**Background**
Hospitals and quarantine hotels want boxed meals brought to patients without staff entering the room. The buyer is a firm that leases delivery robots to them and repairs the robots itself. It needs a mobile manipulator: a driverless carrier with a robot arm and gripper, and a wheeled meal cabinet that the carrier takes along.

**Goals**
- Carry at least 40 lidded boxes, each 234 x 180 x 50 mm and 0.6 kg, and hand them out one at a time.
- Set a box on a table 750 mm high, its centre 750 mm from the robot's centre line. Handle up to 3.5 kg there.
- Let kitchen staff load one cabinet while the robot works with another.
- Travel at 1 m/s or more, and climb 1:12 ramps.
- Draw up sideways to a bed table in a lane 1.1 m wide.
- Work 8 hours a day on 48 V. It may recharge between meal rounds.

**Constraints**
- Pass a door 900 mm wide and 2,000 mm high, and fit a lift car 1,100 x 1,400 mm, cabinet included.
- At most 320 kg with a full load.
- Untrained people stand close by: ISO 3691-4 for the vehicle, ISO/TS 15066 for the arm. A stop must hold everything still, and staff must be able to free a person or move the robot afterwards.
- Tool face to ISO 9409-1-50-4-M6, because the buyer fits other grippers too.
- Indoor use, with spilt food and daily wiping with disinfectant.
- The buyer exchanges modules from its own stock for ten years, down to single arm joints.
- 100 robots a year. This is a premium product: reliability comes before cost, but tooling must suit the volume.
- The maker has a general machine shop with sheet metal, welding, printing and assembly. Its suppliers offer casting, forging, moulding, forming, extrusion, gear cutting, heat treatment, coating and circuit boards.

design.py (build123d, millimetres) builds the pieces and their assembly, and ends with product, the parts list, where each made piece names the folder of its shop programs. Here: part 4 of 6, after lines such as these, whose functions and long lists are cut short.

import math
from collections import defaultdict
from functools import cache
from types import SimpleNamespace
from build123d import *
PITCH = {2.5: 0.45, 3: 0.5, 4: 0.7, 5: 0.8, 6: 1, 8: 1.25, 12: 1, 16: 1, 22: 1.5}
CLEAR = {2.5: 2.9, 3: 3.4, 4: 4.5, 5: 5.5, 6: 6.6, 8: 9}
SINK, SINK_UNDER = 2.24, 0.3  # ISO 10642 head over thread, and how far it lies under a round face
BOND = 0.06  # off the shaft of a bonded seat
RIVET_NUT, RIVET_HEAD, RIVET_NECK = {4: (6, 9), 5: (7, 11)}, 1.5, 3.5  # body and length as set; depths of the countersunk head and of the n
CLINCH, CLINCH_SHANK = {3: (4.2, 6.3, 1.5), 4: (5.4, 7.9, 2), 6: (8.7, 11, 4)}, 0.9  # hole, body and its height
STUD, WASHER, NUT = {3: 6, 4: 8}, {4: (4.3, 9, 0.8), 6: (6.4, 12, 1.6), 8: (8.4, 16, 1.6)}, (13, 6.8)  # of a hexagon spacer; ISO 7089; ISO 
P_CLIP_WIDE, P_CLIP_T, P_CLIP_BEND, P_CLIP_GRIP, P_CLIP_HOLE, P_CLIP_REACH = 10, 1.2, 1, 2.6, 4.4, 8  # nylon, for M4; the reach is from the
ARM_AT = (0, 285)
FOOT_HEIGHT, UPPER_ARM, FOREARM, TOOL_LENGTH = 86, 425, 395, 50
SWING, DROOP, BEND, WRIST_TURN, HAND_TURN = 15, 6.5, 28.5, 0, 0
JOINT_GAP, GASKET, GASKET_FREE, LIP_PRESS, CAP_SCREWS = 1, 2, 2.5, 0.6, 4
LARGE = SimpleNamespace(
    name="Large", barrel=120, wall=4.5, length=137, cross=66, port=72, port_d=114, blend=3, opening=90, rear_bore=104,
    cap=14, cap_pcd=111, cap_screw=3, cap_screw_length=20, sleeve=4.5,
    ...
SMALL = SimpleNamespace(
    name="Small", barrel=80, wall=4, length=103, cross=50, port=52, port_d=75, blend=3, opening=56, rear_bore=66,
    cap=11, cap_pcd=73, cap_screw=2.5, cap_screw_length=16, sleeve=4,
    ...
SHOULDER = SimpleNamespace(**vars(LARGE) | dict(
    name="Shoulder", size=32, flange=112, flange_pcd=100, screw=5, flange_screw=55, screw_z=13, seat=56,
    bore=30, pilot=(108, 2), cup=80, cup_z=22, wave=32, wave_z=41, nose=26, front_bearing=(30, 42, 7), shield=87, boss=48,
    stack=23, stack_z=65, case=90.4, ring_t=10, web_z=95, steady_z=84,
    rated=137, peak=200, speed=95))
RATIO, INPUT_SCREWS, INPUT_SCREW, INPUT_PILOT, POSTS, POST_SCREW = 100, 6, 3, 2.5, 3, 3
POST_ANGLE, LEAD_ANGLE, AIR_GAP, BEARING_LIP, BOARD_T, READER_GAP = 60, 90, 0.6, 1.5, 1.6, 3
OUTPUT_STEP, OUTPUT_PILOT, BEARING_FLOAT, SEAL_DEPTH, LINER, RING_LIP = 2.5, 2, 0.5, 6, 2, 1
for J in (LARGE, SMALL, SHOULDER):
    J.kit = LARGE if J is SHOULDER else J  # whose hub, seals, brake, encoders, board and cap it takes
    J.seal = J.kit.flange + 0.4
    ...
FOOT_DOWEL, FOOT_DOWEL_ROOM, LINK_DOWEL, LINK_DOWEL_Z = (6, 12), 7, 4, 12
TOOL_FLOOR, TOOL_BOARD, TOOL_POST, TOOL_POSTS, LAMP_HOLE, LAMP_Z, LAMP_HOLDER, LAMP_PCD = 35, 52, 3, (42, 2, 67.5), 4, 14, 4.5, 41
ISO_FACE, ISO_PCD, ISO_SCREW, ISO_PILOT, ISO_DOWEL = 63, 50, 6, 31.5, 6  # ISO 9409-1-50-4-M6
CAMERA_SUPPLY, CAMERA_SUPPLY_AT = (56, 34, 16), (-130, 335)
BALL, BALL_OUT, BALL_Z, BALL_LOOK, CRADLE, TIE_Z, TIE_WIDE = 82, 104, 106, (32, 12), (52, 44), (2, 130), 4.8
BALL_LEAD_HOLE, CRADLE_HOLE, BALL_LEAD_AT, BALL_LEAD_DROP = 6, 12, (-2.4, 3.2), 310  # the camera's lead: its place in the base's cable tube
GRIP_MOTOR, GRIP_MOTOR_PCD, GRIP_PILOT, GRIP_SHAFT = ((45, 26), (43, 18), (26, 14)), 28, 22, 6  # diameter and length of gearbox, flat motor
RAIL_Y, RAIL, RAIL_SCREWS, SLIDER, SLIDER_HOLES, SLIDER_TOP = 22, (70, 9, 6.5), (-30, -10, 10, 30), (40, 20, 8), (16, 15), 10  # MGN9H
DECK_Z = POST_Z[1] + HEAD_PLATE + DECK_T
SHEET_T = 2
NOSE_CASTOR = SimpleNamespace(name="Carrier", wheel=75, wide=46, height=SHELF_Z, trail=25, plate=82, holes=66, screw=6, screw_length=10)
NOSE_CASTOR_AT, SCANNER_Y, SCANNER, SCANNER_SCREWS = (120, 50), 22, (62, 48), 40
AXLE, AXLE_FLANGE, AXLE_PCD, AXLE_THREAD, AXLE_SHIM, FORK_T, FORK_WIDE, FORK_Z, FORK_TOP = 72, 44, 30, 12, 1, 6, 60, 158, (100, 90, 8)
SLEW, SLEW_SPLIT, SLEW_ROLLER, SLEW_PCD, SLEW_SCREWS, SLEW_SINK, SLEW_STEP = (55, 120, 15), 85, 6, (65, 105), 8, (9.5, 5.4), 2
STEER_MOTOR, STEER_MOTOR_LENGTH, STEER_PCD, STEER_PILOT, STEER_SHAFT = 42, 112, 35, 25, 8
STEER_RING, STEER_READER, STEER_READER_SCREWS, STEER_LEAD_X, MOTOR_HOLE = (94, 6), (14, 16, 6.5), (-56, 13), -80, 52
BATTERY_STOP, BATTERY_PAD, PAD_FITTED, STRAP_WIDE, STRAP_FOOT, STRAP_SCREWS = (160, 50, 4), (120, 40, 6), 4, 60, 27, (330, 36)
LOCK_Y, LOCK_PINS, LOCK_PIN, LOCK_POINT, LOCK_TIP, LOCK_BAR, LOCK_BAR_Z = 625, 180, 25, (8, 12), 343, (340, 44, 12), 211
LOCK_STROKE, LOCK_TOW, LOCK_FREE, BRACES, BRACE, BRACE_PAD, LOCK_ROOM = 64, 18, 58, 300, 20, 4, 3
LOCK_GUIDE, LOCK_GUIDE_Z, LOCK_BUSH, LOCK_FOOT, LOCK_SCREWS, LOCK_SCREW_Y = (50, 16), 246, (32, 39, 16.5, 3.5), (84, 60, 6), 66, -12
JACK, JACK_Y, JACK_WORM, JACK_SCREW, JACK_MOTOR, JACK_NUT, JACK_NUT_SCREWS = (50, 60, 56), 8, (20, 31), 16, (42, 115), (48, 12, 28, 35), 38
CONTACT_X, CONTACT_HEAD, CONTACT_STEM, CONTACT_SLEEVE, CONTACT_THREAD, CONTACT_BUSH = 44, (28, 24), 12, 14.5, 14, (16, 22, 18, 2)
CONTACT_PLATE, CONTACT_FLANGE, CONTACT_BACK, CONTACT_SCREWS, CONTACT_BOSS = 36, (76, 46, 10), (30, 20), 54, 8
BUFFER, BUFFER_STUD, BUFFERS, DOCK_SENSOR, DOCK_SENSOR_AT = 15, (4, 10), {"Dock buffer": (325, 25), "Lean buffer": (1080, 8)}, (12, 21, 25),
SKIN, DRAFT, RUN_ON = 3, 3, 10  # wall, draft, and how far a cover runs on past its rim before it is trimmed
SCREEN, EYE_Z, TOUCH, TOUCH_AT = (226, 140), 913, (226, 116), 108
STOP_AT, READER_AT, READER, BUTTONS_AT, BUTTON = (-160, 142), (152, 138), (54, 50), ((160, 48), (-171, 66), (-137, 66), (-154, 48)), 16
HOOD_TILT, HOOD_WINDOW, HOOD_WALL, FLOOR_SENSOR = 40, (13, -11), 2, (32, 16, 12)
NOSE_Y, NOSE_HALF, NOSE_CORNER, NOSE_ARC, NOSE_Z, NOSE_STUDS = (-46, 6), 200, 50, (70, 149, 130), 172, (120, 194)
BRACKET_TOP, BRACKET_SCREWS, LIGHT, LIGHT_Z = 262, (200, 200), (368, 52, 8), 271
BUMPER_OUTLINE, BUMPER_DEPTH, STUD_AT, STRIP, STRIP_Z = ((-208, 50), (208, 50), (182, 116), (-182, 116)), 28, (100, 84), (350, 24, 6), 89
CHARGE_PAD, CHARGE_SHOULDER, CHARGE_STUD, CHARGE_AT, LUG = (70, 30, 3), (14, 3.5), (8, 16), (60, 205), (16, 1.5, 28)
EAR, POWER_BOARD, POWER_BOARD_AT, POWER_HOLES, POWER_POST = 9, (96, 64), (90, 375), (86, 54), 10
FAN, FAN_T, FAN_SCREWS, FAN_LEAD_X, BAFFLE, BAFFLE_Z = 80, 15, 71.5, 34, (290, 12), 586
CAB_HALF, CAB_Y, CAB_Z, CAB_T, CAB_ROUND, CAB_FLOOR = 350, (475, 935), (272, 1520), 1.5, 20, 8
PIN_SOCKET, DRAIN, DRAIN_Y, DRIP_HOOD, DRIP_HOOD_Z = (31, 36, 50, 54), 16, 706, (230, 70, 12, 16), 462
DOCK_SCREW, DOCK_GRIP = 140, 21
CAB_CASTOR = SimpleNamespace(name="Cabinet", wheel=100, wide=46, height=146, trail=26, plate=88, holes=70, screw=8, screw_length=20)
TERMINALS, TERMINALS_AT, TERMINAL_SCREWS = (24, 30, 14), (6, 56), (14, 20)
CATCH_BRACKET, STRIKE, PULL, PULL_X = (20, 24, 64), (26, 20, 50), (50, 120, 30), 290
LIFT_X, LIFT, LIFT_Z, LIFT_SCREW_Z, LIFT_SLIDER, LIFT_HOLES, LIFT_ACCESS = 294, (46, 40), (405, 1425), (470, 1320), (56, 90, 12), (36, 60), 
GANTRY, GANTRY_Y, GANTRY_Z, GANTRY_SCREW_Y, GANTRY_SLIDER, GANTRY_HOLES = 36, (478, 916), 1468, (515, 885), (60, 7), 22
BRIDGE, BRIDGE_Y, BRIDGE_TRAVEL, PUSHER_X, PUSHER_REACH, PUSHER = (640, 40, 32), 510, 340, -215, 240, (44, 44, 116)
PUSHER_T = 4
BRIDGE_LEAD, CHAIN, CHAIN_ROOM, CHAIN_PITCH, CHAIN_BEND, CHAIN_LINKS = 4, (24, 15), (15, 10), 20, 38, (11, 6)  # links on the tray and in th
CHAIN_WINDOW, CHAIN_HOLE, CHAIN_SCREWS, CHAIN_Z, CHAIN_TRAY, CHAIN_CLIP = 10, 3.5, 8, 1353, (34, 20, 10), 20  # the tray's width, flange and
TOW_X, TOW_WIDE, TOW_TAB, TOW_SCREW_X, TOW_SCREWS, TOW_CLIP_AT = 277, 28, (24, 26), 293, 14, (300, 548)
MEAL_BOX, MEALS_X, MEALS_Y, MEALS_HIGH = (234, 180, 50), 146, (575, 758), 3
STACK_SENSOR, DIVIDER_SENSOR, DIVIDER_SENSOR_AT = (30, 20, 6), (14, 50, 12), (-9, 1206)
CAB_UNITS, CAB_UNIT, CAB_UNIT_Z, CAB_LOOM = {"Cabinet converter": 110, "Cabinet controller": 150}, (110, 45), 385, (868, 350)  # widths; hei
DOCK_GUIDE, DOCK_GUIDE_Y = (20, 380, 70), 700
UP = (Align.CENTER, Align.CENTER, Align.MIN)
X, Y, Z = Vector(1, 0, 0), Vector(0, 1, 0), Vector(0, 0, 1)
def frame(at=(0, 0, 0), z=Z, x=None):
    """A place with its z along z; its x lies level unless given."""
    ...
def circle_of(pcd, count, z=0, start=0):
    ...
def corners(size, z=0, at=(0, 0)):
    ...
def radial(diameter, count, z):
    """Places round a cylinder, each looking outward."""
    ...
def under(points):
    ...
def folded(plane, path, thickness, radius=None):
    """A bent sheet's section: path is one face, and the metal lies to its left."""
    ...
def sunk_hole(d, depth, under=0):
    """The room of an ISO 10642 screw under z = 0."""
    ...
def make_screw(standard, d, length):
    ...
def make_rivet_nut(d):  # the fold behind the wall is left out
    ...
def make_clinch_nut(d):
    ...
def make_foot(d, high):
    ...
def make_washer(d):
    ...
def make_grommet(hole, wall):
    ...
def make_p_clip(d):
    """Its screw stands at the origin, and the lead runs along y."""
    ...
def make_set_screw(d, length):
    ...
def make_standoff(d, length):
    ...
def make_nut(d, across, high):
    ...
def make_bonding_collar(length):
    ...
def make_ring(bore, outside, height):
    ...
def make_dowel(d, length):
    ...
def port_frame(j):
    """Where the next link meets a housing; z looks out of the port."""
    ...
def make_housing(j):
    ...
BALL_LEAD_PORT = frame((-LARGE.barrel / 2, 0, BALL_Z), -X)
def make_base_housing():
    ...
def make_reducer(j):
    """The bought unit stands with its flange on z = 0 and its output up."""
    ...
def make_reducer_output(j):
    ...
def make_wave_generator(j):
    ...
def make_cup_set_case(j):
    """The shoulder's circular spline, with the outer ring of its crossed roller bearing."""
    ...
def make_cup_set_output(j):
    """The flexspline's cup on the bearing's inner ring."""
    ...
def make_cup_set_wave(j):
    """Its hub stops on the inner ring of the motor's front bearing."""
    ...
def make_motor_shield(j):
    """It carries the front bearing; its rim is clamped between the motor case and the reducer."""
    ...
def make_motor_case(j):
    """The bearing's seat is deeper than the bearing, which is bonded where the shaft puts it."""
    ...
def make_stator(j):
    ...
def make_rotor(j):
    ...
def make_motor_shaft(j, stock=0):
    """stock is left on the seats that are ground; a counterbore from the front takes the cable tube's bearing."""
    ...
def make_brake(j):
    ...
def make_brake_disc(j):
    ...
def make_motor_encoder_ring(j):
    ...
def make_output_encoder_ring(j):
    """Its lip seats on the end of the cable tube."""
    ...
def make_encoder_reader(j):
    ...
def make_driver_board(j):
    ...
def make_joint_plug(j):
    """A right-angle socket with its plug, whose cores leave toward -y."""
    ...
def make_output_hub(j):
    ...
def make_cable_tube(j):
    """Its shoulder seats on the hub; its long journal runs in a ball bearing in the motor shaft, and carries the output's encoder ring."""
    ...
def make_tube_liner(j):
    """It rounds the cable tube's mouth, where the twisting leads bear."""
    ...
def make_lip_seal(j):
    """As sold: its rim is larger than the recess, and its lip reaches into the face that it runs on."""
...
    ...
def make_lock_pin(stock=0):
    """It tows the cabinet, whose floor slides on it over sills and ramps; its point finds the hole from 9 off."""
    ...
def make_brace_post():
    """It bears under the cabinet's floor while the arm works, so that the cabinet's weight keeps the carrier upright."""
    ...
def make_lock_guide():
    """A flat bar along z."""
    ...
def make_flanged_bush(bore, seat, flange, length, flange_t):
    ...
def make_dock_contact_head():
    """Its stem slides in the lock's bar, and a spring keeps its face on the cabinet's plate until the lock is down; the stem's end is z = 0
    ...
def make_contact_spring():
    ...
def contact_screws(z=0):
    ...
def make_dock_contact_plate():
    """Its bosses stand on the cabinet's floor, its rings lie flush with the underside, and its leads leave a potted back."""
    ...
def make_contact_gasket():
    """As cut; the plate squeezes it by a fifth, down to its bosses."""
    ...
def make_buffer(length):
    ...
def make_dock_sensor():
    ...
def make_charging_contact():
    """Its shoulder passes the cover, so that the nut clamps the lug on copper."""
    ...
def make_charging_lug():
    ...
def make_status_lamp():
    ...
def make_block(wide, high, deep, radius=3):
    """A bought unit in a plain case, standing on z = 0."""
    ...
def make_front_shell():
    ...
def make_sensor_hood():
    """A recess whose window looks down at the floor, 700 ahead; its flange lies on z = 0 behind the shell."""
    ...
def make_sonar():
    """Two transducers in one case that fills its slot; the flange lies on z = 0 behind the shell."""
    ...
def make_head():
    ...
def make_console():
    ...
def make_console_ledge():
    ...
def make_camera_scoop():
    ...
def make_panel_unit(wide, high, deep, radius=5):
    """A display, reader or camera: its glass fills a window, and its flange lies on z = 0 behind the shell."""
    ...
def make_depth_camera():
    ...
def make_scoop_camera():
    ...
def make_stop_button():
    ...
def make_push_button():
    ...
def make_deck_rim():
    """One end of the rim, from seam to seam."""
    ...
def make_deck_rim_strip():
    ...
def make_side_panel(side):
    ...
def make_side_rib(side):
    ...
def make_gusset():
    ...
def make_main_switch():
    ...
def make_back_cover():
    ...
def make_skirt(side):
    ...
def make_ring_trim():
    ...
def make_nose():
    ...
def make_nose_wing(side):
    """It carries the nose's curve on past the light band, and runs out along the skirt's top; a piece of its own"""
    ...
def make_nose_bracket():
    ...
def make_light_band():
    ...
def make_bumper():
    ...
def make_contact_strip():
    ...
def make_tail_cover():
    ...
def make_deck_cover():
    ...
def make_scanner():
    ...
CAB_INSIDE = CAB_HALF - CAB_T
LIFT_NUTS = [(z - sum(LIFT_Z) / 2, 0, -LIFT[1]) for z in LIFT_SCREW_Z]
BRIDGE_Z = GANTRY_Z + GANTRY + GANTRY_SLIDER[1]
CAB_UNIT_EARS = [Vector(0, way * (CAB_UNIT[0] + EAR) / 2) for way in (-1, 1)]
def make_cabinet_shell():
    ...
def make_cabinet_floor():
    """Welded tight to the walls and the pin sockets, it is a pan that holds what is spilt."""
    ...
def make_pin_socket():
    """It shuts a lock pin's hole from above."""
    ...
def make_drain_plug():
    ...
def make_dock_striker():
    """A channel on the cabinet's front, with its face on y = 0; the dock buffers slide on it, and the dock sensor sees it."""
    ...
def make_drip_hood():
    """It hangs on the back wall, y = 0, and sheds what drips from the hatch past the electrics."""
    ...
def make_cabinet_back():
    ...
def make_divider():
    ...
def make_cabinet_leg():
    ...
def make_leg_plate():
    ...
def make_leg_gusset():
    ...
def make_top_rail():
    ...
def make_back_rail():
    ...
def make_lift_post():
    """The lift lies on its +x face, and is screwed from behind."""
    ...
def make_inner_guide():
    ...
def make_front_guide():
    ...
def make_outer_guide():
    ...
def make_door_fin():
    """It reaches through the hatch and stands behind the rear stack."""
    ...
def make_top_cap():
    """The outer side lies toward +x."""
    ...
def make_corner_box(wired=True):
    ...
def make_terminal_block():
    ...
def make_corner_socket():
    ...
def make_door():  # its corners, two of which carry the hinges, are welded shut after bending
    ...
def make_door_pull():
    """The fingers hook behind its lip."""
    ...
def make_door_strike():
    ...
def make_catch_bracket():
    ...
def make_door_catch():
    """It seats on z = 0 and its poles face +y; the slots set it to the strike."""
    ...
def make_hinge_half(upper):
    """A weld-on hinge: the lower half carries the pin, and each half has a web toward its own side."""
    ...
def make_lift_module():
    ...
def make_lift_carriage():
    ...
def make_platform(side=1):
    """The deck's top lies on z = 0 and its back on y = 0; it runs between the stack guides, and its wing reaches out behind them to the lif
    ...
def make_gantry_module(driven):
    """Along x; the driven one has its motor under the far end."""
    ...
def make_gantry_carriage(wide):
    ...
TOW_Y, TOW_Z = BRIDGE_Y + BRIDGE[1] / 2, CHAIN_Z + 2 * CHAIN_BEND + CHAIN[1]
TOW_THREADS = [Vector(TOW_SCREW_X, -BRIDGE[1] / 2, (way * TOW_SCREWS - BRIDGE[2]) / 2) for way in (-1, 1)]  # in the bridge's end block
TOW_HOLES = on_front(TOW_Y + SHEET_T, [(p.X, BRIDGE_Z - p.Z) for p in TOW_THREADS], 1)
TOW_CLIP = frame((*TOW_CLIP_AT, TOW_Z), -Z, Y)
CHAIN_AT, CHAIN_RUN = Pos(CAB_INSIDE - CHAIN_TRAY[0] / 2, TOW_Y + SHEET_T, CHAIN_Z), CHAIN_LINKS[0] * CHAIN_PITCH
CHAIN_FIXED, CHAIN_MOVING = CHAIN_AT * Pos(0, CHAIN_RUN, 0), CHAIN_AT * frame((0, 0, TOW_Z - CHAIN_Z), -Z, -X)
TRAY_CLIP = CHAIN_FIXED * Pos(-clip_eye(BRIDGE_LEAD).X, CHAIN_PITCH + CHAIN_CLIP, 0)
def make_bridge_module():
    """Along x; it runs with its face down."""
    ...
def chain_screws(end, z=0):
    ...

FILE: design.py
def make_chain_end():
    """An open end link, screwed down on z = 0."""
    with BuildPart() as end:
        Box(CHAIN[0], CHAIN_PITCH, CHAIN[1], align=(Align.CENTER, Align.MIN, Align.MIN))
        with Locations((0, CHAIN_PITCH / 2, (CHAIN[1] - CHAIN_ROOM[1]) / 2)):
            Box(CHAIN_ROOM[0], CHAIN_PITCH, CHAIN[1], align=UP, mode=Mode.SUBTRACT)
        with Locations(*chain_screws(Location())):
            Hole(CHAIN_HOLE / 2)
    return end.part


def make_drag_chain():
    """From its fixed end it runs along z = 0 to y = 0, and bends up and back to its moving end."""
    middle = CHAIN[1] / 2
    with BuildPart() as chain:
        with BuildSketch(Plane.XZ) as section:
            with Locations((0, middle)):
                Rectangle(*CHAIN)
                Rectangle(*CHAIN_ROOM, mode=Mode.SUBTRACT)
        extrude(amount=-CHAIN_RUN)
        revolve(section.sketch, Axis((0, 0, middle + CHAIN_BEND), -X), 180)
        lying = [Pos(0, (k + 0.5) * CHAIN_PITCH, middle) for k in range(CHAIN_LINKS[0])]
        bent = [Pos(0, 0, middle + CHAIN_BEND) * Rot(X=-180 * (k + 0.5) / CHAIN_LINKS[1]) * Pos(0, 0, -CHAIN_BEND) for k in range(CHAIN_LINKS[1])]
        with Locations(*lying, *bent):  # between the cross bars
            Box(CHAIN_ROOM[0], CHAIN_WINDOW, 2 * CHAIN[1], mode=Mode.SUBTRACT)
        with Locations((0, CHAIN_RUN)):
            add(make_chain_end())
    return chain.part


def make_chain_tray():
    """An angle on the right wall, on which the chain rolls out."""
    wide, flange, run_on = CHAIN_TRAY
    start, end = CHAIN_AT.position.Y - run_on, TRAY_CLIP.position.Y + run_on
    with BuildPart() as tray:
        extrude(folded(Plane.XZ.offset(-end), [(CAB_INSIDE, CHAIN_Z - flange), (CAB_INSIDE, CHAIN_Z), (CAB_INSIDE - wide, CHAIN_Z)], SHEET_T), amount=end - start, dir=-Y)
        with Locations(*chain_screws(CHAIN_FIXED)):
            Hole(CLINCH[3][0] / 2, SHEET_T)
        with Locations(TRAY_CLIP):
            Hole(CLINCH[4][0] / 2, SHEET_T)
    return tray.part


def make_chain_bracket():
    """It reaches from the back of the bridge, down past the guide and out under it, to the chain's moving end."""
    front, top = TOW_Y + 2 * SHEET_T, BRIDGE_Z + (BRIDGE[2] + TOW_TAB[1]) / 2
    with BuildPart() as bracket:
        extrude(folded(Plane.XZ.offset(-front), [(TOW_X, top), (TOW_X, TOW_Z), (CHAIN_AT.position.X + CHAIN[0] / 2, TOW_Z)], SHEET_T), amount=TOW_WIDE, dir=Y)
        extrude(folded(Plane.XY.offset(top), [(TOW_X, front + TOW_WIDE), (TOW_X, TOW_Y), (TOW_X + TOW_TAB[0], TOW_Y)], SHEET_T), amount=TOW_TAB[1], dir=-Z)
        with Locations(*TOW_HOLES):
            Hole(CLEAR[4] / 2, SHEET_T)
        with Locations(*chain_screws(CHAIN_MOVING)):
            Hole(CLINCH[3][0] / 2, SHEET_T)
        with Locations(TOW_CLIP):
            Hole(CLINCH[4][0] / 2, SHEET_T)
    return bracket.part


def make_pusher():
    wide, long, drop = PUSHER
    with BuildPart() as pusher:
        extrude(folded(Plane.YZ, [(long / 2, -drop), (long / 2, 0), (-long / 2, 0)], PUSHER_T), amount=wide / 2, both=True)
        with Locations(*under([(x, y, -PUSHER_T) for x, y in pair(GANTRY_HOLES / 2, 0)])):
            add(sunk_hole(4, PUSHER_T), mode=Mode.SUBTRACT)  # the heads lie flush over the top box
    return pusher.part


def make_cabinet_unit(name):
    with BuildPart() as unit:
        Box(CAB_UNITS[name], *CAB_UNIT, align=UP)
        Box(40, CAB_UNIT[0] + 2 * EAR, 6, align=UP)
        with Locations(*CAB_UNIT_EARS):
            Hole(2)
    return unit.part


def make_dock_guide():
    """Hangs under z = 0; its ends lead the carrier in."""
    wide, long, high = DOCK_GUIDE
    with BuildPart() as guide:
        with BuildSketch():
            SlotOverall(long, wide, rotation=90)
        extrude(amount=-high)
        with Locations(*[frame((0, y, -high), -Z) for y in (-DOCK_SCREW, DOCK_SCREW)]):
            CounterBoreHole(CLEAR[6] / 2, WASHER[6][1] / 2 + 0.5, high - DOCK_GRIP)
    return guide.part


def make_meal_box():
    wide, long, high = MEAL_BOX
    with BuildPart() as box:
        with BuildSketch():
            with Locations(*pair(wide / 4 - 3, 0)):
                RectangleRounded(wide / 2 - 24, long - 30, 16)
        extrude(amount=high - 8, taper=-6)
        with BuildSketch(Plane.XY.offset(high - 8)):
            RectangleRounded(wide, long, 18)
        extrude(amount=8)
    return box.part


# ---------------------------------------------------------------- pieces: shape, and what it is made of or bought as
WHITE, CABINET_WHITE, DARK, BLACK, GREY = "#f1efe8 paint", "#e6eeec paint", "#2c2b33", "#121218", "#a7abb1"
ALUMINIUM, CASTING, STEEL, SHEET_STEEL, STAINLESS = "aluminium 6061-T6", "aluminium A356", "mild steel S235", "steel DC01", "stainless steel 304"
SHAPES, PIECES = {}, {}


def made(name, shape, material, finish, threads=(), **more):
    SHAPES[name] = shape
    PIECES[name] = {"folder": name.lower().replace(" ", "_"), "material": material, "finish": finish, **more, **({"threads": threads} if threads else {})}


def bought(name, shape, sold_as, material=None, finish=None, grams=None, threads=(), **more):
    SHAPES[name] = shape
    PIECES[name] = {"bought": sold_as, **{k: v for k, v in dict(material=material, finish=finish, grams=grams, threads=threads, **more).items() if v}}


def threaded(d, points, depth, way=-Z, male=False):
    return [{"male": male, "d": d, "pitch": PITCH[d], "from": Vector(p), "to": Vector(p) + way * depth} for p in points]


def list_bearing(name, size, sold_as, grams=0):
    bore, outside, wide = size
    race, own = bore + 0.32 * (outside - bore), ("bearing steel", "bright steel", grams / 2) if grams else ()
    bought(f"{name} inner ring", make_ring(bore, race, wide), sold_as, *own)
    bought(f"{name} outer ring", make_ring(race + 0.5, outside, wide), sold_as, *own)


def list_drive_pieces(j, torque, amps, grams):
    """What each of the three drives has of its own, but for its reducer."""
    n = j.name
    made(f"{n} housing", make_housing(j), CASTING, WHITE)
    made(f"{n} motor case", make_motor_case(j), ALUMINIUM, "aluminium")
    made(f"{n} motor shaft", make_motor_shaft(j), "steel C45", "blackened steel")
    made(f"{n} cable tube", make_cable_tube(j), STAINLESS, "stainless steel")
    unit = f"frameless torque motor {j.stator} x {j.stack}, bore {j.rotor_bore}, {torque} N m, 48 V {amps} A"
    bought(f"{n} stator", make_stator(j), unit, "laminated silicon steel, copper", "copper", grams[0])
    bought(f"{n} rotor", make_rotor(j), unit, "steel ring with neodymium magnets", "nickel", grams[1])


def list_shoulder_pieces(j):
    list_drive_pieces(j, 2.4, 10.5, (460, 191))
    made("Shoulder motor shield", make_motor_shield(j), ALUMINIUM, "aluminium")
    unit = f"strain wave reducer, cup set {j.size} on a crossed roller bearing, {RATIO} to 1, {j.rated} N m, bore {j.nose}"
    bought("Shoulder reducer", make_cup_set_case(j), unit, "alloy steel", "grey steel", 1450)
    bought("Shoulder reducer output", make_cup_set_output(j), unit, "bearing steel", "bright steel", 680, threaded(j.kit.screw, circle_of(j.output_pcd, j.flange_n), 1.5 * j.kit.screw, Z))
    bought("Shoulder wave generator", make_cup_set_wave(j), unit, "alloy steel", "bright steel", 260)
    list_bearing("Shoulder bearing", j.front_bearing, "sealed ball bearing 6806-2RS, 30 x 42 x 7", 24)  # with the tube's bearing it keeps the cup set's grease in

def list_joint_pieces(j):
    n, large = j.name, j is LARGE
    weight = lambda big, small: big if large else small
    list_drive_pieces(j, weight(1.4, 0.25), j.amps, weight((335, 120), (85, 33)))
    made(f"{n} output hub", make_output_hub(j), ALUMINIUM, "aluminium")
    made(f"{n} driver board", make_driver_board(j), "FR4", "green")
    made(f"{n} gasket", make_gasket(j), "silicone", "#d2503c rubber" if not large else "#e3d9d2 rubber")
    made(f"{n} cap", make_cap(j), ALUMINIUM, WHITE)
    unit = f"strain wave reducer, {weight('', 'high-torque ')}hollow unit {j.size}, {RATIO} to 1, {j.rated} N m, bore {j.bore}"
    bought(f"{n} reducer", make_reducer(j), unit, "alloy steel", "grey steel", weight(1428, 483))
    bought(f"{n} reducer output", make_reducer_output(j), unit, "bearing steel", "bright steel", weight(420, 142), threaded(j.screw, circle_of(j.output_pcd, j.flange_n, j.seat), 1.5 * j.screw))
    bought(f"{n} wave generator", make_wave_generator(j), unit, "alloy steel", "bright steel", weight(200, 68), threaded(INPUT_SCREW, circle_of(j.input_pcd, INPUT_SCREWS, j.seat - j.input_z), 4.5, Z))
    list_bearing(f"{n} bearing", j.bearing, f"BEARING {weight(6805, 6801)}")
    list_bearing(f"{n} tube bearing", j.steady, weight("sealed ball bearing 6703-2RS, ", "ball bearing MR128, ") + " x ".join(map(str, j.steady)), weight(4, 1))
    unit = f"thin spring-applied holding brake {weight(2, 0.4)} N m, 48 V {j.brake_watts} W, {j.brake} x {j.brake_t}"
    bought(f"{n} brake", make_brake(j), unit, STEEL, "zinc steel", weight(330, 110), threaded(POST_SCREW, circle_of(j.post_pcd, POSTS, j.post_z, POST_ANGLE), STUD[POST_SCREW] + 1))
    bought(f"{n} brake disc", make_brake_disc(j), unit, "steel disc with linings", "black linings", weight(30, 10))
    bought(f"{n} motor encoder ring", make_motor_encoder_ring(j), f"magnetic encoder ring {j.motor_ring}, absolute 17 bit", STEEL, "black magnetic rim on steel", weight(38, 14))
    bought(f"{n} output encoder ring", make_output_encoder_ring(j), f"magnetic encoder ring {j.output_ring}, absolute 19 bit", STEEL, "black magnetic rim on steel", weight(14, 3))
    bought(f"{n} encoder reader", make_encoder_reader(j), f"two-track magnetic encoder reader {j.motor_ring}, 3.3 V, SPI", "epoxy", "black plastic", 1)
    unit = f"keyed latching plug with right-angle socket, 2 x 2 poles, {weight('Mega-Fit 5.7, 23 A, for 3.3', 'Micro-Fit 3.0, 8.5 A, for 0.8')} mm2"
    bought(f"{n} joint plug", make_joint_plug(j), unit, "PA6", "black plastic", weight(10, 2))
    bought(f"{n} lip seal", make_lip_seal(j), f"axial lip seal {j.hub + 2} x {j.seal} x 5", "rubber NBR", "#8b8d90 rubber", weight(9, 4))
    bought(f"{n} tube liner", make_tube_liner(j), f"flanged insulating bush {j.tube_bore} x {j.tube} x {LINER + 1}", "PA6", "white plastic", weight(0.5, 0.2))
    bought(f"{n} gasket sleeve", make_ring(j.cap_screw + 0.2, j.sleeve, GASKET), f"steel spacer M{j.cap_screw} x {GASKET}, outside {j.sleeve}", STAINLESS, "stainless steel", 0.1)


def list_arm_pieces():
    for j in (LARGE, SMALL):
        list_joint_pieces(j)
    list_shoulder_pieces(SHOULDER)
    made("Base housing", make_base_housing(), CASTING, WHITE)
    made("Arm foot", make_arm_foot(), ALUMINIUM, WHITE)
    made("Upper arm collar", make_upper_arm_collar(), ALUMINIUM, "#b4b2ae paint")
    made("Upper arm tube", make_upper_arm_tube(), ALUMINIUM, WHITE)
    made("Elbow", make_elbow(), CASTING, WHITE)
    made("Forearm plug", make_forearm_plug(), ALUMINIUM, WHITE)
    made("Forearm tube", make_forearm_tube(), ALUMINIUM, WHITE)
    made("Tool flange", make_tool_flange(), ALUMINIUM, "aluminium")
    made("Tool board", make_tool_board(), "FR4", "green")
    made("Light ring", make_light_ring(), "acrylic", "#6f9cff plastic")
    made("Camera cradle", make_camera_cradle(), "resin", "white plastic")
    bought("Ring lamp", make_ring_lamp(), "blue LED 3 in a raised right-angle holder, 3 V 20 mA", "PA6", "black plastic", 0.5)
    bought("Board spacer", make_ring(3.2, 6, TOOL_POST), f"solder-on steel spacer M{POST_SCREW} x {TOOL_POST}, outside 6", STEEL, "tin", 0.5)
    bought("Tool connector", make_tool_connector(), "M12 socket with pigtail and moulded keyed plug, 8 pole, 24 V 2 A", "brass, PUR", "black plastic", 22, threaded(12, [(0, 0, 0)], 7, male=True))
    bought("Ball camera", make_ball_camera(), "ball network camera 82, 12 V 3 W", "ABS", "white plastic", 180)
    bought("Ball camera lens", make_ball_camera_lens(), "ball network camera 82, 12 V 3 W", "glass", "black plastic", 10)
    for name, colour in (("Black cable tie", "black"), ("White cable tie", "white")):
        bought(name, make_cable_tie(), f"cable tie {TIE_WIDE} x 430, {colour}", "PA6", f"{colour} plastic", 2, flexible=True)
    bought("Camera supply", make_block(*CAMERA_SUPPLY), "network and power splitter for a camera, 12 V 3 W", "ABS", "black plastic", 35)
    for name, d, length in (("Flange dowel", ISO_DOWEL, 12), ("Foot dowel", *FOOT_DOWEL), ("Upper arm dowel", LINK_DOWEL, 12), ("Forearm dowel", LINK_DOWEL, 8)):
        bought(name, make_dowel(d, length), f"ISO2338 {d}x{length}")
    made("Gripper plate", make_gripper_plate(), ALUMINIUM, "#17171a paint")
    made("Gripper case", make_gripper_case(), ALUMINIUM, "#454d5c paint")
    made("Gripper block", make_gripper_block(), ALUMINIUM, "#17171a paint")
    made("Gripper pinion", make_grip_pinion(), "steel C45", "blackened steel")
    made("Gripper jaw", make_gripper_jaw(), "steel C45", "blackened steel")
    made("Finger", make_finger(), "aluminium 5052-H32", "aluminium")
    made("Finger pad", make_finger_pad(), "rubber EPDM", "#c3cc3e rubber")
    unit = "flat brushless gear motor 45 with Hall sensors, spur gearbox 47 to 1, holding brake and keyed shaft, 24 V 30 W, 60 rpm, 1.5 N m"
    bought("Gripper motor", make_gripper_motor(), unit, "steel", "grey steel", 330, threaded(3, circle_of(GRIP_MOTOR_PCD, 2), 6))
    bought("Gripper motor shaft", make_gear_motor_shaft(GRIP_SHAFT, 25), unit, "steel", "bright steel", 8)
    bought("Gripper driver", make_gripper_driver(), "miniature servo driver with CAN bus and brake output, 24 V 3 A", "aluminium, electronics", "black plastic", 14, threaded(3, DRIVER_FEET, 6, Z))
    unit = "miniature profile rail MGN9 x 70 with long carriage"
    bought("Gripper rail", make_gripper_rail(), unit, "bearing steel", "bright steel", 22)
    bought("Gripper slider", make_gripper_slider(), unit, "bearing steel", "bright steel", 26, threaded(3, corners(SLIDER_HOLES, -SLIDER_TOP), 3, Z))
    bought("Light barrier", make_light_barrier(), "miniature through-beam light barrier, 24 V 20 mA", "PBT", "black plastic", 10)
    bought("Cable clip", make_cable_clip(), "self-adhesive cable clip 10 x 10 for a 2.5 lead", "PA6", "black plastic", 0.5)


def list_castor_pieces(c, grams):
    unit = f"twin-wheel swivel castor {c.wheel} with plate, {c.height} high, 100 kg"
    bought(f"{c.name} castor plate", make_castor_plate(c), unit, STEEL, "zinc steel", grams * 0.2)
    bought(f"{c.name} castor fork", make_castor_fork(c), unit, STEEL, "zinc steel", grams * 0.45)
    bought(f"{c.name} castor wheel", make_castor_wheel(c), unit, "PA6 with polyurethane tread", "#23252b rubber", grams * 0.35)


def list_carrier_pieces():
    frame_paint = f"{BLACK} paint"
    for name, shape in (("Chassis tray", make_chassis_tray), ("Castor shelf", make_castor_shelf), ("Front post", make_front_post), ("Rear post", make_rear_post),
                        ("Side rail", make_side_rail), ("Frame head", make_frame_head), ("Console ledge", make_console_ledge),
                        ("Fork leg", make_fork_leg), ("Fork top", make_fork_top), ("Unit plate", make_unit_plate),
                        ("Nose bracket", make_nose_bracket), ("Battery strap", make_battery_strap), ("Battery stop", make_battery_stop)):
        made(name, shape(), STEEL, frame_paint)
    made("Tail shelf", make_castor_shelf(True), STEEL, frame_paint)
    made("Scanner seat", make_scanner_seat(), STEEL, frame_paint)
    made("Deck plate", make_deck_plate(), ALUMINIUM, "#45423f paint")
    made("Front carrier", make_front_carrier(), "aluminium 5052-H32", "aluminium")
    made("Electronics panel", make_electronics_panel(), "galvanised steel DX51D", "zinc steel")
    made("Power board", make_power_board(), "FR4", "green")
    made("Fork spacer", make_fork_spacer(), STEEL, "zinc steel")
    made("Axle shim", make_axle_shim(), STAINLESS, "stainless steel")
    made("Lead shield", make_lead_shield(), STAINLESS, "stainless steel")
    made("Air baffle", make_air_baffle(), "foam", "black rubber")
    made("Gear guard", make_gear_guard(), "galvanised steel DX51D", "zinc steel")
    made("Lead drum", make_lead_drum(), "PETG", "black plastic")
    bought("Washer M4", make_washer(4), "ISO7089 M4")
    made("Gear hub", make_gear_hub(), ALUMINIUM, "aluminium")
    made("Steering gear", make_steering_gear(), "steel C45", "blackened steel")
    made("Steering pinion", make_steering_pinion(), "steel C45", "blackened steel")
    made("Spring pillar", make_spring_pillar(), STAINLESS, "stainless steel")
    made("Guide bush", make_guide_bush(), "phosphor bronze", "bronze")
    made("Wheel spring", make_wheel_spring(), "spring steel", "blackened steel")
    made("Spring cap", make_spring_cap(), STEEL, "zinc steel")
    made("Lock bar", make_lock_bar(), STEEL, "zinc steel")
    made("Lock guide", make_lock_guide(), ALUMINIUM, "aluminium")
    made("Lock pin", make_lock_pin(), "steel C45", "blackened steel")
    made("Contact spring", make_contact_spring(), "spring steel", "blackened steel")
    made("Brace post", make_brace_post(), STEEL, "zinc steel")
    made("Front shell", make_front_shell(), "ABS", "#eef0f2 plastic")
    made("Sensor hood", make_sensor_hood(), "resin", "#eef0f2 plastic")
    made("Head", make_head(), "ABS", f"{BLACK} plastic")
    made("Console", make_console(), "ABS", f"{BLACK} plastic")
    made("Camera scoop", make_camera_scoop(), "resin", "#3d3a40 plastic")
    made("Deck rim", make_deck_rim(), "ABS", f"{GREY} plastic")
    made("Deck rim strip", make_deck_rim_strip(), "ABS", f"{GREY} plastic")
    for side, hand in ((1, "Right"), (-1, "Left")):
        made(f"{hand} side panel", make_side_panel(side), "ABS", "#eef0f2 plastic")
        made(f"{hand} side rib", make_side_rib(side), "ABS", "#dcdddf plastic")
        made(f"{hand} skirt", make_skirt(side), "ABS", f"{DARK} plastic")
        made(f"{hand} nose wing", make_nose_wing(side), "resin", "#eef0f2 plastic")
    made("Gusset", make_gusset(), "ABS", f"{DARK} plastic")
    made("Back cover", make_back_cover(), "aluminium 5052-H32", "#bcc3c8 paint")
    made("Ring trim", make_ring_trim(), "aluminium 5052-H32", "aluminium")
    made("Nose", make_nose(), "ABS", "#eef0f2 plastic")
    made("Light band", make_light_band(), "acrylic", "#2f8dff plastic")
    made("Bumper", make_bumper(), "ABS", "#eef0f2 plastic")
    made("Tail cover", make_tail_cover(), "ABS", f"{DARK} plastic")
    made("Deck cover", make_deck_cover(), SHEET_STEEL, f"{DARK} paint")
    list_castor_pieces(NOSE_CASTOR, 700)
    unit = "geared hub servo motor 150 with polyurethane tyre, encoder and 15 N m holding brake, 48 V 400 W, 25 N m"
    flanges = [t for way in (-1, 1) for t in threaded(6, circle_of(AXLE_PCD, 4, way * AXLE / 2, 45), AXLE_THREAD, Z * -way)]
    bought("Hub motor stator", make_hub_motor_axle(), unit, "steel, copper", "bright steel", 2300, flanges)
    bought("Hub motor wheel", make_hub_motor_wheel(), unit, "aluminium with polyurethane tyre", "#23252b rubber", 2000)
    unit = "bolted crossed roller bearing 55 x 120 x 15, static 29.5 kN"
    bought("Slewing inner ring", make_slewing_ring(False), unit, "bearing steel", "bright steel", 369, threaded(5, circle_of(SLEW_PCD[0], SLEW_SCREWS, SLEW[2]), SLEW[2]))
    bought("Slewing outer ring", make_slewing_ring(True), unit, "bearing steel", "bright steel", 631)
    unit = "brushless planetary gear motor 42 with encoder and keyed shaft, 48 V 60 W, 60 rpm, 6 N m"
    bought("Steering motor", make_gear_motor(STEER_MOTOR, STEER_MOTOR_LENGTH, STEER_PCD, 4, 3, STEER_PILOT, STEER_SHAFT), unit, "steel", "grey steel", 680, threaded(3, circle_of(STEER_PCD, 4), 6))
    bought("Steering motor shaft", make_gear_motor_shaft(STEER_SHAFT, 30), unit, "steel", "bright steel", 16)
    bought("Steering encoder ring", make_ring(SLEW_SPLIT - SLEW_ROLLER + BOND, *STEER_RING), f"magnetic encoder ring {STEER_RING[0]}, absolute 17 bit", STEEL, "black magnetic rim on steel", 85)
    bought("Steering encoder reader", make_steering_reader(), f"read head for an absolute magnetic ring {STEER_RING[0]}, 5 V 0.5 W", "epoxy", "black plastic", 5)
    unit = f"self-locking worm jack actuator Tr{JACK_SCREW} x 4, 4 to 1, with travelling nut, limit switches, hand shaft and 600 rpm gear motor with encoder, 24 V 30 W, 750 N, {LOCK_STROKE} stroke"
    bought("Lock actuator", make_lock_actuator(), unit, "aluminium, steel", "aluminium", 1400)
    bought("Lock actuator nut", make_lock_actuator_nut(), unit, "phosphor bronze", "bronze", 250, threaded(5, NUT_SCREWS, JACK_NUT[1]))
    bought("Lock bush", make_flanged_bush(LOCK_PIN, *LOCK_BUSH), "flanged sintered bush 25 x 32 x 20, flange 39 x 3.5", "sintered bronze", "bronze", 50)
    bought("Contact bush", make_flanged_bush(CONTACT_STEM, *CONTACT_BUSH), "flanged sintered bush 12 x 16 x 20, flange 22 x 2", "sintered bronze", "bronze", 14)
    bought("Brace pad", make_foot(BRACE, BRACE_PAD), f"FOOT {BRACE}x{BRACE_PAD}")
    for name, (_, length) in BUFFERS.items():
        stud = threaded(BUFFER_STUD[0], [(0, 0, 0)], BUFFER_STUD[1], male=True)
        bought(name, make_buffer(length), f"rubber buffer {BUFFER} x {length} with M{BUFFER_STUD[0]} stud", "rubber NR", "black rubber", 3 + length // 5, stud)
    barrel = threaded(DOCK_SENSOR[0], [(0, 0, 0)], DOCK_SENSOR[2], male=True)
    bought("Dock sensor", make_dock_sensor(), "inductive safety sensor M12, 8 range, 24 V 0.3 W", "brass", "nickel", 25, barrel)
    bought("Battery pad", make_block(*BATTERY_PAD), "self-adhesive foam pad {} x {} x {}".format(*BATTERY_PAD), "foam", "black rubber", 4)
    unit = "lithium iron phosphate pack 48 V 30 Ah with protection board, thermistor, 100 A fuse and shrouded plug"
    bought("Battery", make_battery(), unit, "steel case, cells", "#2b62b0 plastic", 14000)
    for name, sold_as, grams in (("Arm controller", "DC arm controller 48 V 23 A with bus master, brake chopper and brake release input", 2100), ("Computer", "fanless navigation computer 24 V 45 W", 1500),
                                 ("Router", "wireless router and switch 12 V 6 W", 350), ("Converter", "DC converter from 48 V, set to 24 or 12 V, 150 W", 550),
                                 ("Safety relay", "configurable two-channel safety relay with delayed outputs and contactor feedback, 24 V 5 W", 250),
                                 ("Wheel driver", "two-axis servo driver 48 V 30 A with brake output, safe limited speed and safe torque off", 420),
                                 ("Contactor", "DC contactor 48 V 100 A with mirror contact, coil 24 V 4 W", 380), ("Fuse holder", "twin fuse holder with 80 A and 15 A fuses, 58 V", 60),
                                 ("Precharge resistor", "precharge resistor 33 ohm 50 W", 35), ("Dock relay", "solid-state relay with soft start, 60 V 15 A, input 24 V", 90),
                                 ("Fuse block", "covered fuse block 58 V 100 A with minus bar, fuses 25 A, 30 A, 30 A and 10 A", 190),
                                 ("Release relay", "four-pole changeover relay on a socket with 3 A fuse, 60 V 6 A, coil 48 V 1 W", 90),
                                 ("Distribution block", "eight-way fused distribution block with minus bar, 12 V 12 A, fuses 2 A", 80),
                                 ("Charge relay", "charging relay with reverse blocking and 30 A fuse, 60 V, closed by the charger's own voltage", 120)):
        bought(name, make_electronics(name), sold_as, "aluminium, electronics", "#50555c paint" if grams > 400 else "black plastic", grams)
    bought("Fan", make_fan(), "fan 80 x 15, 24 V 2 W", "PBT", "black plastic", 60, threaded(4, corners((FAN_SCREWS,) * 2), FAN_T, Z))  # its screws cut their own threads
    bought("Eye display", make_panel_unit(*SCREEN, 14), "display module 10.1 inch with cover glass, 12 V 5 W", "glass", "#2b2a45 plastic", 420)
    bought("Touchscreen", make_panel_unit(*TOUCH, 12), "touch display module 10 inch, 12 V 6 W", "glass", "#6d7686 plastic", 430)
    bought("Card reader", make_panel_unit(*READER, 10), "card reader module, 12 V 1 W", "ABS", "white plastic", 35)
    bought("Depth camera", make_depth_camera(), "stereo depth camera, USB 5 V 3 W", "aluminium, glass", "#26262c plastic", 75)
    bought("Scoop camera", make_scoop_camera(), "board camera with M12 lens, USB 5 V 1 W", "aluminium, glass", "#55555c plastic", 15)
    bought("Floor sensor", make_block(*FLOOR_SENSOR), "time-of-flight floor sensor, 5 V 0.5 W", "PC", "black plastic", 8)
    bought("Sonar", make_sonar(), "two-probe ultrasonic sensor, 12 V 0.2 W", "ABS", "#dfe1e4 plastic", 20)
    bought("Scanner", make_scanner(), "laser scanner 270 degrees with two safety outputs, 24 V 4 W", "aluminium, PC", "black plastic", 190, threaded(4, [(x, y, 0) for x, y in pair(SCANNER_SCREWS / 2, 0)], 7, Z))
    bought("Stop button", make_stop_button(), "mushroom stop button 40, twist release, 2 NC, 24 V 3 A", "PA6", "#d8262c plastic", 55, threaded(22, [(0, 0, 0)], 42, male=True))
    bought("Stop button collar", make_ring(22.1, 58, 2), "yellow legend collar 58 for stop buttons", "PC", "#e4e02a plastic", 5)
    bought("Push button", make_push_button(), "stainless push button 16, 24 V 2 A", STAINLESS, "stainless steel", 14, threaded(BUTTON, [(0, 0, 0)], 24, male=True))
    bought("Brake release button", make_push_button(), "stainless hold-to-run push button 16, 60 V 2 A", STAINLESS, "stainless steel", 14, threaded(BUTTON, [(0, 0, 0)], 24, male=True))
    bought("Main switch", make_main_switch(), "recessed snap-in rocker switch 48 x 60, 60 V 10 A", "PA6", "black plastic", 40)
    bought("Speaker", make_ring(20, 66, 5), "flat speaker 66, 8 ohm 3 W", "steel, paper", "black plastic", 40)
    bought("Light strip", make_block(LIGHT[0] - 20, 10, 2, 1), "blue LED strip, 24 V 4 W", "polyimide", "white plastic", 8)
    bought("Contact strip", make_contact_strip(), "pressure-sensitive safety edge 24 x 350, two channels", "rubber EPDM", "#1b1b22 rubber", 70)
    stud = threaded(CHARGE_STUD[0], [(0, 0, -CHARGE_SHOULDER[1])], CHARGE_STUD[1] - CHARGE_SHOULDER[1], male=True)
    bought("Charging contact", make_charging_contact(), "plated charging contact 70 x 30 with shouldered M8 stud, 60 V 30 A", "copper", "copper", 66, stud)
    bought("Charging lug", make_charging_lug(), "tubular crimp lug DIN 46235, 10 mm2, M8", "copper", "tin", 6)
    bought("Washer M8", make_washer(8), "ISO7089 M8")
    bought("Charging socket", make_corner_socket(), "touch-proof charging socket 22, 60 V 10 A", "PA6", "black plastic", 18, threaded(22, [(0, 0, 0)], 20, male=True))
    bought("Status lamp", make_status_lamp(), "blue LED pilot lamp 8, 24 V 0.3 W", "PC", "#2f4dff plastic", 3)
    bought("Nut M8", make_nut(8, *NUT), "ISO4032 M8")
    unit = "round docking head on a guide stem, 6 sprung poles: 48 V 15 A, bus, enable and door"
    bought("Dock contact block", make_dock_contact_head(), unit, "PA6, brass", "black plastic", 90, threaded(CONTACT_STEM, [(0, 0, CONTACT_THREAD)], CONTACT_THREAD, male=True))
    for name, length in (("Nose bonding collar", NOSE_Y[1] - NOSE_Y[0] - SKIN), ("Bumper bonding collar", BUMPER_DEPTH - SKIN)):
        bought(name, make_bonding_collar(length), f"bonding fastener with M4 collar, {length} long", STAINLESS, "stainless steel", 4 + length / 4, threaded(4, [(0, 0, 0)], 10, Z))

def list_cabinet_pieces():
    for name, shape, material in (("Cabinet shell", make_cabinet_shell, SHEET_STEEL), ("Cabinet floor", make_cabinet_floor, STEEL), ("Cabinet back", make_cabinet_back, SHEET_STEEL),
                                  ("Divider", make_divider, SHEET_STEEL), ("Top rail", make_top_rail, STEEL), ("Back rail", make_back_rail, STEEL), ("Lift post", make_lift_post, STEEL),
                                  ("Corner box", make_corner_box, SHEET_STEEL), ("Door", make_door, SHEET_STEEL), ("Door strike", make_door_strike, SHEET_STEEL),
                                  ("Catch bracket", make_catch_bracket, SHEET_STEEL), ("Inner stack guide", make_inner_guide, SHEET_STEEL),
                                  ("Outer stack guide", make_outer_guide, SHEET_STEEL), ("Door fin", make_door_fin, SHEET_STEEL), ("Front stack guide", make_front_guide, SHEET_STEEL),
                                  ("Dock striker", make_dock_striker, SHEET_STEEL), ("Drip hood", make_drip_hood, SHEET_STEEL), ("Pin socket", make_pin_socket, STEEL)):
        made(name, shape(), material, CABINET_WHITE)
    made("Left corner box", make_corner_box(False), SHEET_STEEL, CABINET_WHITE)
    made("Chain tray", make_chain_tray(), SHEET_STEEL, CABINET_WHITE)
    made("Chain bracket", make_chain_bracket(), SHEET_STEEL, CABINET_WHITE)
    made("Cabinet leg", make_cabinet_leg(), STEEL, "#aeb2ad paint")
    made("Leg plate", make_leg_plate(), STEEL, "#aeb2ad paint")
    made("Leg gusset", make_leg_gusset(), STEEL, "#aeb2ad paint")
    made("Contact gasket", make_contact_gasket(), "silicone", "#e3d9d2 rubber")
    made("Top cap", make_top_cap(), "ABS", "#e6eeec plastic")
    made("Platform", make_platform(), "aluminium 5052-H32", "aluminium")
    made("Left platform", make_platform(-1), "aluminium 5052-H32", "aluminium")
    made("Pusher", make_pusher(), STAINLESS, "stainless steel")
    bought("Washer M6", make_washer(6), "ISO7089 M6")
    made("Dock guide", make_dock_guide(), "acetal (POM)", "black plastic")
    list_castor_pieces(CAB_CASTOR, 1000)
    bought("Corner socket", make_corner_socket(), "service socket 22, 24 V 5 A", "PA6", "#2a1c1c plastic", 18, threaded(22, [(0, 0, 0)], 20, male=True))
    bought("Corner plug", make_corner_socket(), "blanking plug 22", "PA6", "#e6eeec plastic", 6, threaded(22, [(0, 0, 0)], 20, male=True))
    bought("Hinge pin half", make_hinge_half(False), "weld-on lift-off hinge 12 x 60", STEEL, CABINET_WHITE, 33)
    bought("Hinge socket half", make_hinge_half(True), "weld-on lift-off hinge 12 x 60", STEEL, CABINET_WHITE, 22)
    bought("Door catch", make_door_catch(), "magnetic catch 60 x 18, 2 kg, with reed switch 24 V 0.5 A", "ferrite magnet in ABS", "white plastic", 38)
    bought("Door pull", make_door_pull(), f"snap-in recessed pull with finger lip {PULL[0]} x {PULL[1]}", "ABS", "#e6eeec plastic", 30)
    bought("Terminal block", make_terminal_block(), "terminal block, 2 poles, 24 V 10 A", "PA6, brass", "black plastic", 15, threaded(3, corners(TERMINAL_SCREWS), 6, Z))
    bought("Stack sensor", make_block(*STACK_SENSOR), "flat diffuse light sensor, IP67, 24 V 20 mA", "PBT", "black plastic", 8)
    bought("Divider sensor", make_block(*DIVIDER_SENSOR), "slim two-way diffuse light sensor, IP67, 24 V 30 mA", "PBT", "black plastic", 15)
    bought("Drain plug", make_drain_plug(), f"snap-in sealing plug for a {DRAIN} hole in an {CAB_FLOOR} wall", "silicone", "black rubber", 5)
    unit = "round docking plate with potted leads, IP67, 6 rings: 48 V 15 A, bus, enable and door"
    bought("Dock contact plate", make_dock_contact_plate(), unit, "PA6, brass", "brass", 80, threaded(4, contact_screws(), CONTACT_FLANGE[2], Z))
    for name, unit, grams in (("Cabinet controller", "sealed four-axis motion controller with drivers, brake outputs, CAN bus and safe torque off, IP65, 48 V 15 A, logic and sensors 24 V", 750),
                              ("Cabinet converter", "potted DC converter from 48 V to 24 V, 150 W, IP67, with two fused outputs", 650)):
        bought(name, make_cabinet_unit(name), unit, "aluminium, electronics", "#50555c paint", grams, threaded(4, CAB_UNIT_EARS, 6, Z))
    unit = "ball screw linear module 46 with servo motor and brake, 48 V 100 W, 400 N, 800 stroke"
    bought("Lift module", make_lift_module(), unit, "aluminium, steel", "aluminium", 4300, threaded(5, LIFT_NUTS, 12, Z))
    bought("Lift carriage", make_lift_carriage(), unit, "aluminium", "aluminium", 260, threaded(5, corners(LIFT_HOLES[::-1], LIFT_SLIDER[2]), 10))
    holes = threaded(4, [(x, y, GANTRY_SLIDER[1]) for x, y in pair(GANTRY_HOLES / 2, 0)], 9)
    for name, shape, wide, unit, grams in (("Gantry drive", make_gantry_module(True), GANTRY, "belt linear module 36 with closed-loop stepper, 48 V 40 W, 80 N, 340 stroke", 1300),
                                           ("Gantry guide", make_gantry_module(False), GANTRY, "linear guide module 36 with end stops, 340 stroke", 750),
                                           ("Bridge", make_bridge_module(), BRIDGE[1], "belt linear module 40 with closed-loop stepper, 48 V 40 W, 60 N, 480 stroke", 1500)):
        bought(f"{name} module", shape, unit, "aluminium, steel", "#e9e9e4 paint", grams, threaded(4, TOW_THREADS, 10, Y) if name == "Bridge" else ())
        bought(f"{name} carriage", make_gantry_carriage(wide), unit, "aluminium", "aluminium", 70, holes)
    unit = f"drag chain {CHAIN_ROOM[1]} x {CHAIN_ROOM[0]} inside, R {CHAIN_BEND}, {sum(CHAIN_LINKS)} links of {CHAIN_PITCH} and two end links"
    bought("Drag chain", make_drag_chain(), unit, "PA6 glass filled", "black plastic", 62)
    bought("Drag chain end", make_chain_end(), unit, "PA6 glass filled", "black plastic", 4)
    bought("Meal box", make_meal_box(), "lidded meal box 234 x 180, filled", "PP", "#8fc65a plastic", 600, prop=True)


# ---------------------------------------------------------------- places, bodies and order of assembly
PLACES, BODIES = defaultdict(list), defaultdict(list, carrier=[])
JOINS, JOINTS, COUPLES, DRIVES, STOPS, SPRINGS, WHEELS, CABLES = [], [], [], [], [], [], [], []
HERE = Location()
SCREW_NAMES = {"ISO4762": "Cap screw", "ISO7380": "Button screw", "ISO10642": "Countersunk screw"}


def point(at, p=(0, 0, 0)):
    return (at * Pos(p)).position


def heading(at, way=Z):
    return point(at, way) - at.position


class Bench:
    """Steps of assembly, on one body unless another is named; ways are given in the frame of the bench."""

    def __init__(self, body, at=HERE, name=None):
        self.body, self.at, self.name, self.steps = body, at, name, []

    def aside(self, name, body=None, at=None):
        return Bench(body or self.body, at or self.at, f"{self.name} {name}" if self.name else name)

    def copy(self, piece, spot=HERE, body=None):
        PLACES[piece].append(self.at * (spot if isinstance(spot, Location) else Pos(spot)))
        BODIES[body or self.body].append(name := f"{piece}-{len(PLACES[piece])}")
        return name

    def step(self, names, way=None, travel=0, **more):
        self.steps.append({"put": names, **({"from": heading(self.at, way), "travel": travel} if way else {}), **more})
        return names

    def put(self, piece, spot=HERE, way=None, travel=0, to=(), by=None, body=None, **more):
        """One copy; it is joined to the copies in "to" in the manner "by"."""
        name = self.step([self.copy(piece, spot, body)], way, travel, **more)[0]
        JOINS.extend([name, other, by] for other in ([to] if isinstance(to, str) else to))
        return name

    def unit(self, parts, way=None, travel=0):
        """The (piece, place, body) of one bought unit, in one step."""
        return self.step([self.copy(*part) for part in parts], way, travel)

    def join(self, group, way=None, travel=0, **more):
        self.steps.append({"group": group.name, "steps": group.steps})
        self.step([f"@{group.name}"], way, travel, **more)

    def fasten(self, piece, spots, travel, body=None, then=(), **more):
        """Copies that go in along their own axes; then gives further moves on their way out."""
        ways = defaultdict(list)
        for spot in [s if isinstance(s, Location) else Pos(s) for s in spots]:
            ways[tuple(round(v, 5) for v in heading(spot))].append(self.copy(piece, spot, body))
        if then:
            return [name for way, names in ways.items() for name in self.step(names, path=[heading(self.at, way) * travel, *then])]
        return [name for way, names in ways.items() for name in self.step(names, way, travel, **more)]

    def screws(self, standard, d, length, spots, body=None, travel=0, then=(), locked=False, **more):
        piece = f"{SCREW_NAMES[standard]} M{d}x{length}" + " with thread lock" * locked
        bought(piece, make_screw(standard, d, length), f"{standard} M{d}x{length}")
        return self.fasten(piece, spots, travel or length + 2, body, then, **more)

    def set_screw(self, d, length, spot):
        bought(piece := f"Set screw M{d}x{length}", make_set_screw(d, length), f"ISO4026 M{d}x{length}")
        return self.fasten(piece, [spot], length + 10)

    def panel_nut(self, d, spot, travel, then=()):
        bought(piece := f"Panel nut M{d}", make_nut(d, d + 3, 3), f"panel nut M{d} x {PITCH[d]}", "brass C360", "nickel", round(d / 5.5), threaded(d, [(0, 0, 0)], 3, Z))
        return self.fasten(piece, [spot], travel, then=then)

    def standoffs(self, d, length, spots):
        ends = threaded(d, [(0, 0, 0)], STUD[d], male=True) + threaded(d, [(0, 0, length)], STUD[d])
        bought(piece := f"Standoff M{d}x{length}", make_standoff(d, length), f"hexagon spacer M{d} x {length}, one end male", "brass C360", "nickel", round(d * d * length / 60, 1), ends)
        return self.fasten(piece, spots, STUD[d] + 2)

    def inserts(self, piece, spots, travel, host, by):
        JOINS.extend([name, host, by] for name in self.fasten(piece, spots, travel))

    def grommets(self, hole, wall, spots, host):
        bought(piece := f"Grommet {hole}x{wall}", make_grommet(hole, wall), f"snap-in cable bush for a {hole} hole in a {wall} wall", "rubber EPDM", "black rubber", 1)
        self.inserts(piece, spots, wall + 5, host, "snap")

    def rivet_nuts(self, d, spots, host):
        thread = threaded(d, [(0, 0, -RIVET_NECK)], RIVET_NUT[d][1] - RIVET_NECK)
        bought(piece := f"Rivet nut M{d}", make_rivet_nut(d), f"blind rivet nut M{d}, countersunk head", STEEL, "zinc steel", d / 2.5, thread)
        self.inserts(piece, spots, RIVET_NUT[d][1] + 3, host, "crimp")  # set with a pulling tool, which folds the neck

    def clinch_nuts(self, d, spots, host):
        bought(piece := f"Clinch nut M{d}", make_clinch_nut(d), f"CLINCH M{d}")
        self.inserts(piece, spots, 6, host, "press")

    def washered_screw(self, length, spot, then=()):
        self.fasten("Washer M4", [spot], 10, then=then)
        self.screws("ISO7380", 4, length, [spot * Pos(0, 0, WASHER[4][2])], travel=length + 10, then=then)

    def lead_clip(self, d, spot, screw_length, then=()):
        bought(piece := f"Lead clip {d}", make_p_clip(d), f"nylon P-clip {d} mm, {P_CLIP_WIDE} wide, M4, black", "PA6", "black plastic", 0.6, flexible=True)
        self.fasten(piece, [spot], 12, then=then)
        self.washered_screw(screw_length, spot * Pos(0, 0, P_CLIP_GRIP), then)


def joint(name, kind, on, moves, at, axis, **more):
    JOINTS.append({"name": name, "type": kind, "on": on, "moves": moves, "at": at, "axis": axis, **more})


def drive(name, by, rated, peak, speed, brake=False):
    DRIVES.append({"joint": name, "by": by, "rated": rated, "peak": peak, "speed": speed, "brake": brake})


def arm_joint(j, name, at, output_at, body, output_body, limits, turns_itself=False):
    """One joint, built aside and left open. Its housing rides on the next link if it turns itself."""
    n, k, rotor, bench = j.name, j.kit.name, f"{name} rotor", Bench(body, at, name)
    rings = lambda piece, z, inner, outer: [(f"{piece} inner ring", (0, 0, z), inner), (f"{piece} outer ring", (0, 0, z), outer)]
    housing, rear = bench.put("Base housing" if name == "base" else f"{n} housing"), Pos(0, 0, j.web_z - j.kit.web_z)
    if name == "base":
        bench.grommets(BALL_LEAD_HOLE, j.wall, [BALL_LEAD_PORT], housing)
    motor = bench.aside("motor")
    case = motor.put(f"{n} motor case")
    stator = motor.put(f"{n} stator", HERE, -Z, j.web_z, case, "glue")
    bench.join(motor, -Z, j.length)
    gear, turned, seat = bench.aside("gear"), at.inverse() * output_at, HERE if j is SHOULDER else frame((0, 0, j.seat), -Z)
    _, output, wave = gear.unit([(f"{n} reducer", seat), (f"{n} reducer output", turned * seat, output_body), (f"{n} wave generator", seat, rotor)])
    spindle = gear.aside("shaft", rotor)
    shaft = spindle.put(f"{n} motor shaft")
    steady = spindle.unit(rings(f"{k} tube bearing", j.steady_z, output_body, rotor), -Z, 55)
    magnets = spindle.put(f"{n} rotor", HERE, -Z if j is SHOULDER else Z, j.web_z, shaft, "glue")
    if j is SHOULDER:
        front = spindle.unit(rings("Shoulder bearing", j.seat + BEARING_LIP, rotor, body), -Z, 30)
        spindle.put("Shoulder motor shield", HERE, -Z, 30, front[1], "glue", body)
        JOINS.extend([[front[0], shaft, "press"], [wave, shaft, "press"]])
    gear.join(spindle, Z, 25)
    if j is not SHOULDER:
        gear.screws("ISO4762", INPUT_SCREW, j.input_grip + 4, circle_of(j.input_pcd, INPUT_SCREWS, j.input_z + j.input_grip), rotor)
    inner, outer = gear.unit(rings(f"{k} bearing", j.web_z, rotor, body), Z, 35)
    bench.join(gear, -Z, j.length)
    bench.screws("ISO4762", j.screw, j.flange_screw, under(circle_of(j.flange_pcd, j.flange_n, j.screw_z if j is SHOULDER else j.seat - j.flange_t)))
    bench.put(f"{k} lip seal", HERE, -Z, 15, housing, "press")
    hub = bench.aside("hub", output_body, output_at)
    flange = hub.put(f"{k} output hub")
    tube = hub.put(f"{n} cable tube", HERE, Z, 20, flange, "glue")
    hub.put(f"{k} tube liner", (0, 0, -j.hub_t), -Z, 12, flange, "glue")
    bench.join(hub, -Z, j.length)
    bench.screws("ISO4762", j.kit.screw, j.output_screw, [turned * s for s in under(circle_of(j.output_pcd, j.flange_n, -j.hub_t))], output_body)
    bench.unit([(f"{k} brake", rear), (f"{k} brake disc", rear, rotor)], Z, 60)
    bench.screws("ISO4762", POST_SCREW, j.brake_screw, circle_of(j.post_pcd, POSTS, j.post_z))
    bench.standoffs(POST_SCREW, j.post, circle_of(j.post_pcd, POSTS, j.post_z, POST_ANGLE))
    bench.put(f"{k} motor encoder ring", rear, Z, 45, shaft, "glue", rotor)
    bench.put(f"{k} output encoder ring", rear, Z, 40, tube, "glue", output_body)
    electronics = bench.aside("board")
    board = electronics.put(f"{k} driver board", (0, 0, j.board_z))
    electronics.put(f"{k} encoder reader", rear, -Z, 10, board, "solder")  # it stands on its pins
    electronics.put(f"{k} joint plug", rear, Z, 10, board, "solder")
    bench.join(electronics, Z, 40)
    bench.screws("ISO4762", POST_SCREW, 6, circle_of(j.post_pcd, POSTS, j.board_z + BOARD_T, POST_ANGLE))
    JOINS.extend([[inner, shaft, "press"], [outer, case, "glue"], [steady[0], tube, "glue"], [steady[1], shaft, "glue"]])
    on, moves = (output_body, body) if turns_itself else (body, output_body)
    joint(name, "hinge", on, moves, at.position, heading(at), range=limits)
    joint(rotor, "hinge", body, rotor, at.position, heading(at))
    COUPLES.append({"follows": rotor, "drive": name, "ratio": RATIO if turns_itself else -RATIO, "between": [wave, output], "unit": True})
    drive(name, [stator, magnets], j.rated, j.peak, j.speed, True)
    return bench


def arm_link(body, root, tip, end, dowel, dowel_length, diameter):
    """A tube with a bonded and dowelled piece in each end; the dowels lie just under this diameter."""
    link = Bench(body, root, body)
    tube = link.put(f"{body.capitalize()} tube")
    for at, way in ((HERE, -Z), (root.inverse() * tip, Z)):
        piece = link.put(end, at, way, 30, tube, "glue")
        for name in link.fasten(dowel, [at * spot for spot in link_dowels(diameter - 2 * dowel_length, LINK_DOWEL_Z)], 20):
            JOINS.append([name, piece, "press"])
    return link


def port_screws(bench, j, at, body, diameter=None):
    spots = radial((diameter or j.port_d) - 2 * SINK_UNDER, j.hub_screws, -j.hub_screw_z)
    bench.screws("ISO10642", j.hub_screw, j.hub_screw_length + (2 if diameter else 0), [at * s for s in spots], body)


FOOT_AT = Pos(*ARM_AT, DECK_Z)
AT1 = FOOT_AT * Pos(0, 0, FOOT_HEIGHT) * Rot(Z=90 + SWING)
AT2 = AT1 * port_frame(LARGE) * Rot(Z=-90 - DROOP)
AT3 = AT2 * Pos(UPPER_ARM, 0, 0) * Rot(Z=180)
ELBOW_AT = AT3 * Rot(Z=180 - BEND) * ELBOW_PORT.inverse()
AT4 = ELBOW_AT * frame((FOREARM, SMALL.cross, 0), -Y, -X)
AT5 = AT4 * Rot(Z=WRIST_TURN - DROOP - BEND) * port_frame(SMALL).inverse()
AT6 = AT5 * Rot(Z=-90) * port_frame(SMALL).inverse()
TOOL_AT = AT6 * Rot(Z=HAND_TURN)
GRIP_AT = TOOL_AT * Pos(0, 0, -TOOL_LENGTH)
CAMERA_AT = AT1 * Pos(-BALL_OUT, 0, BALL_Z)
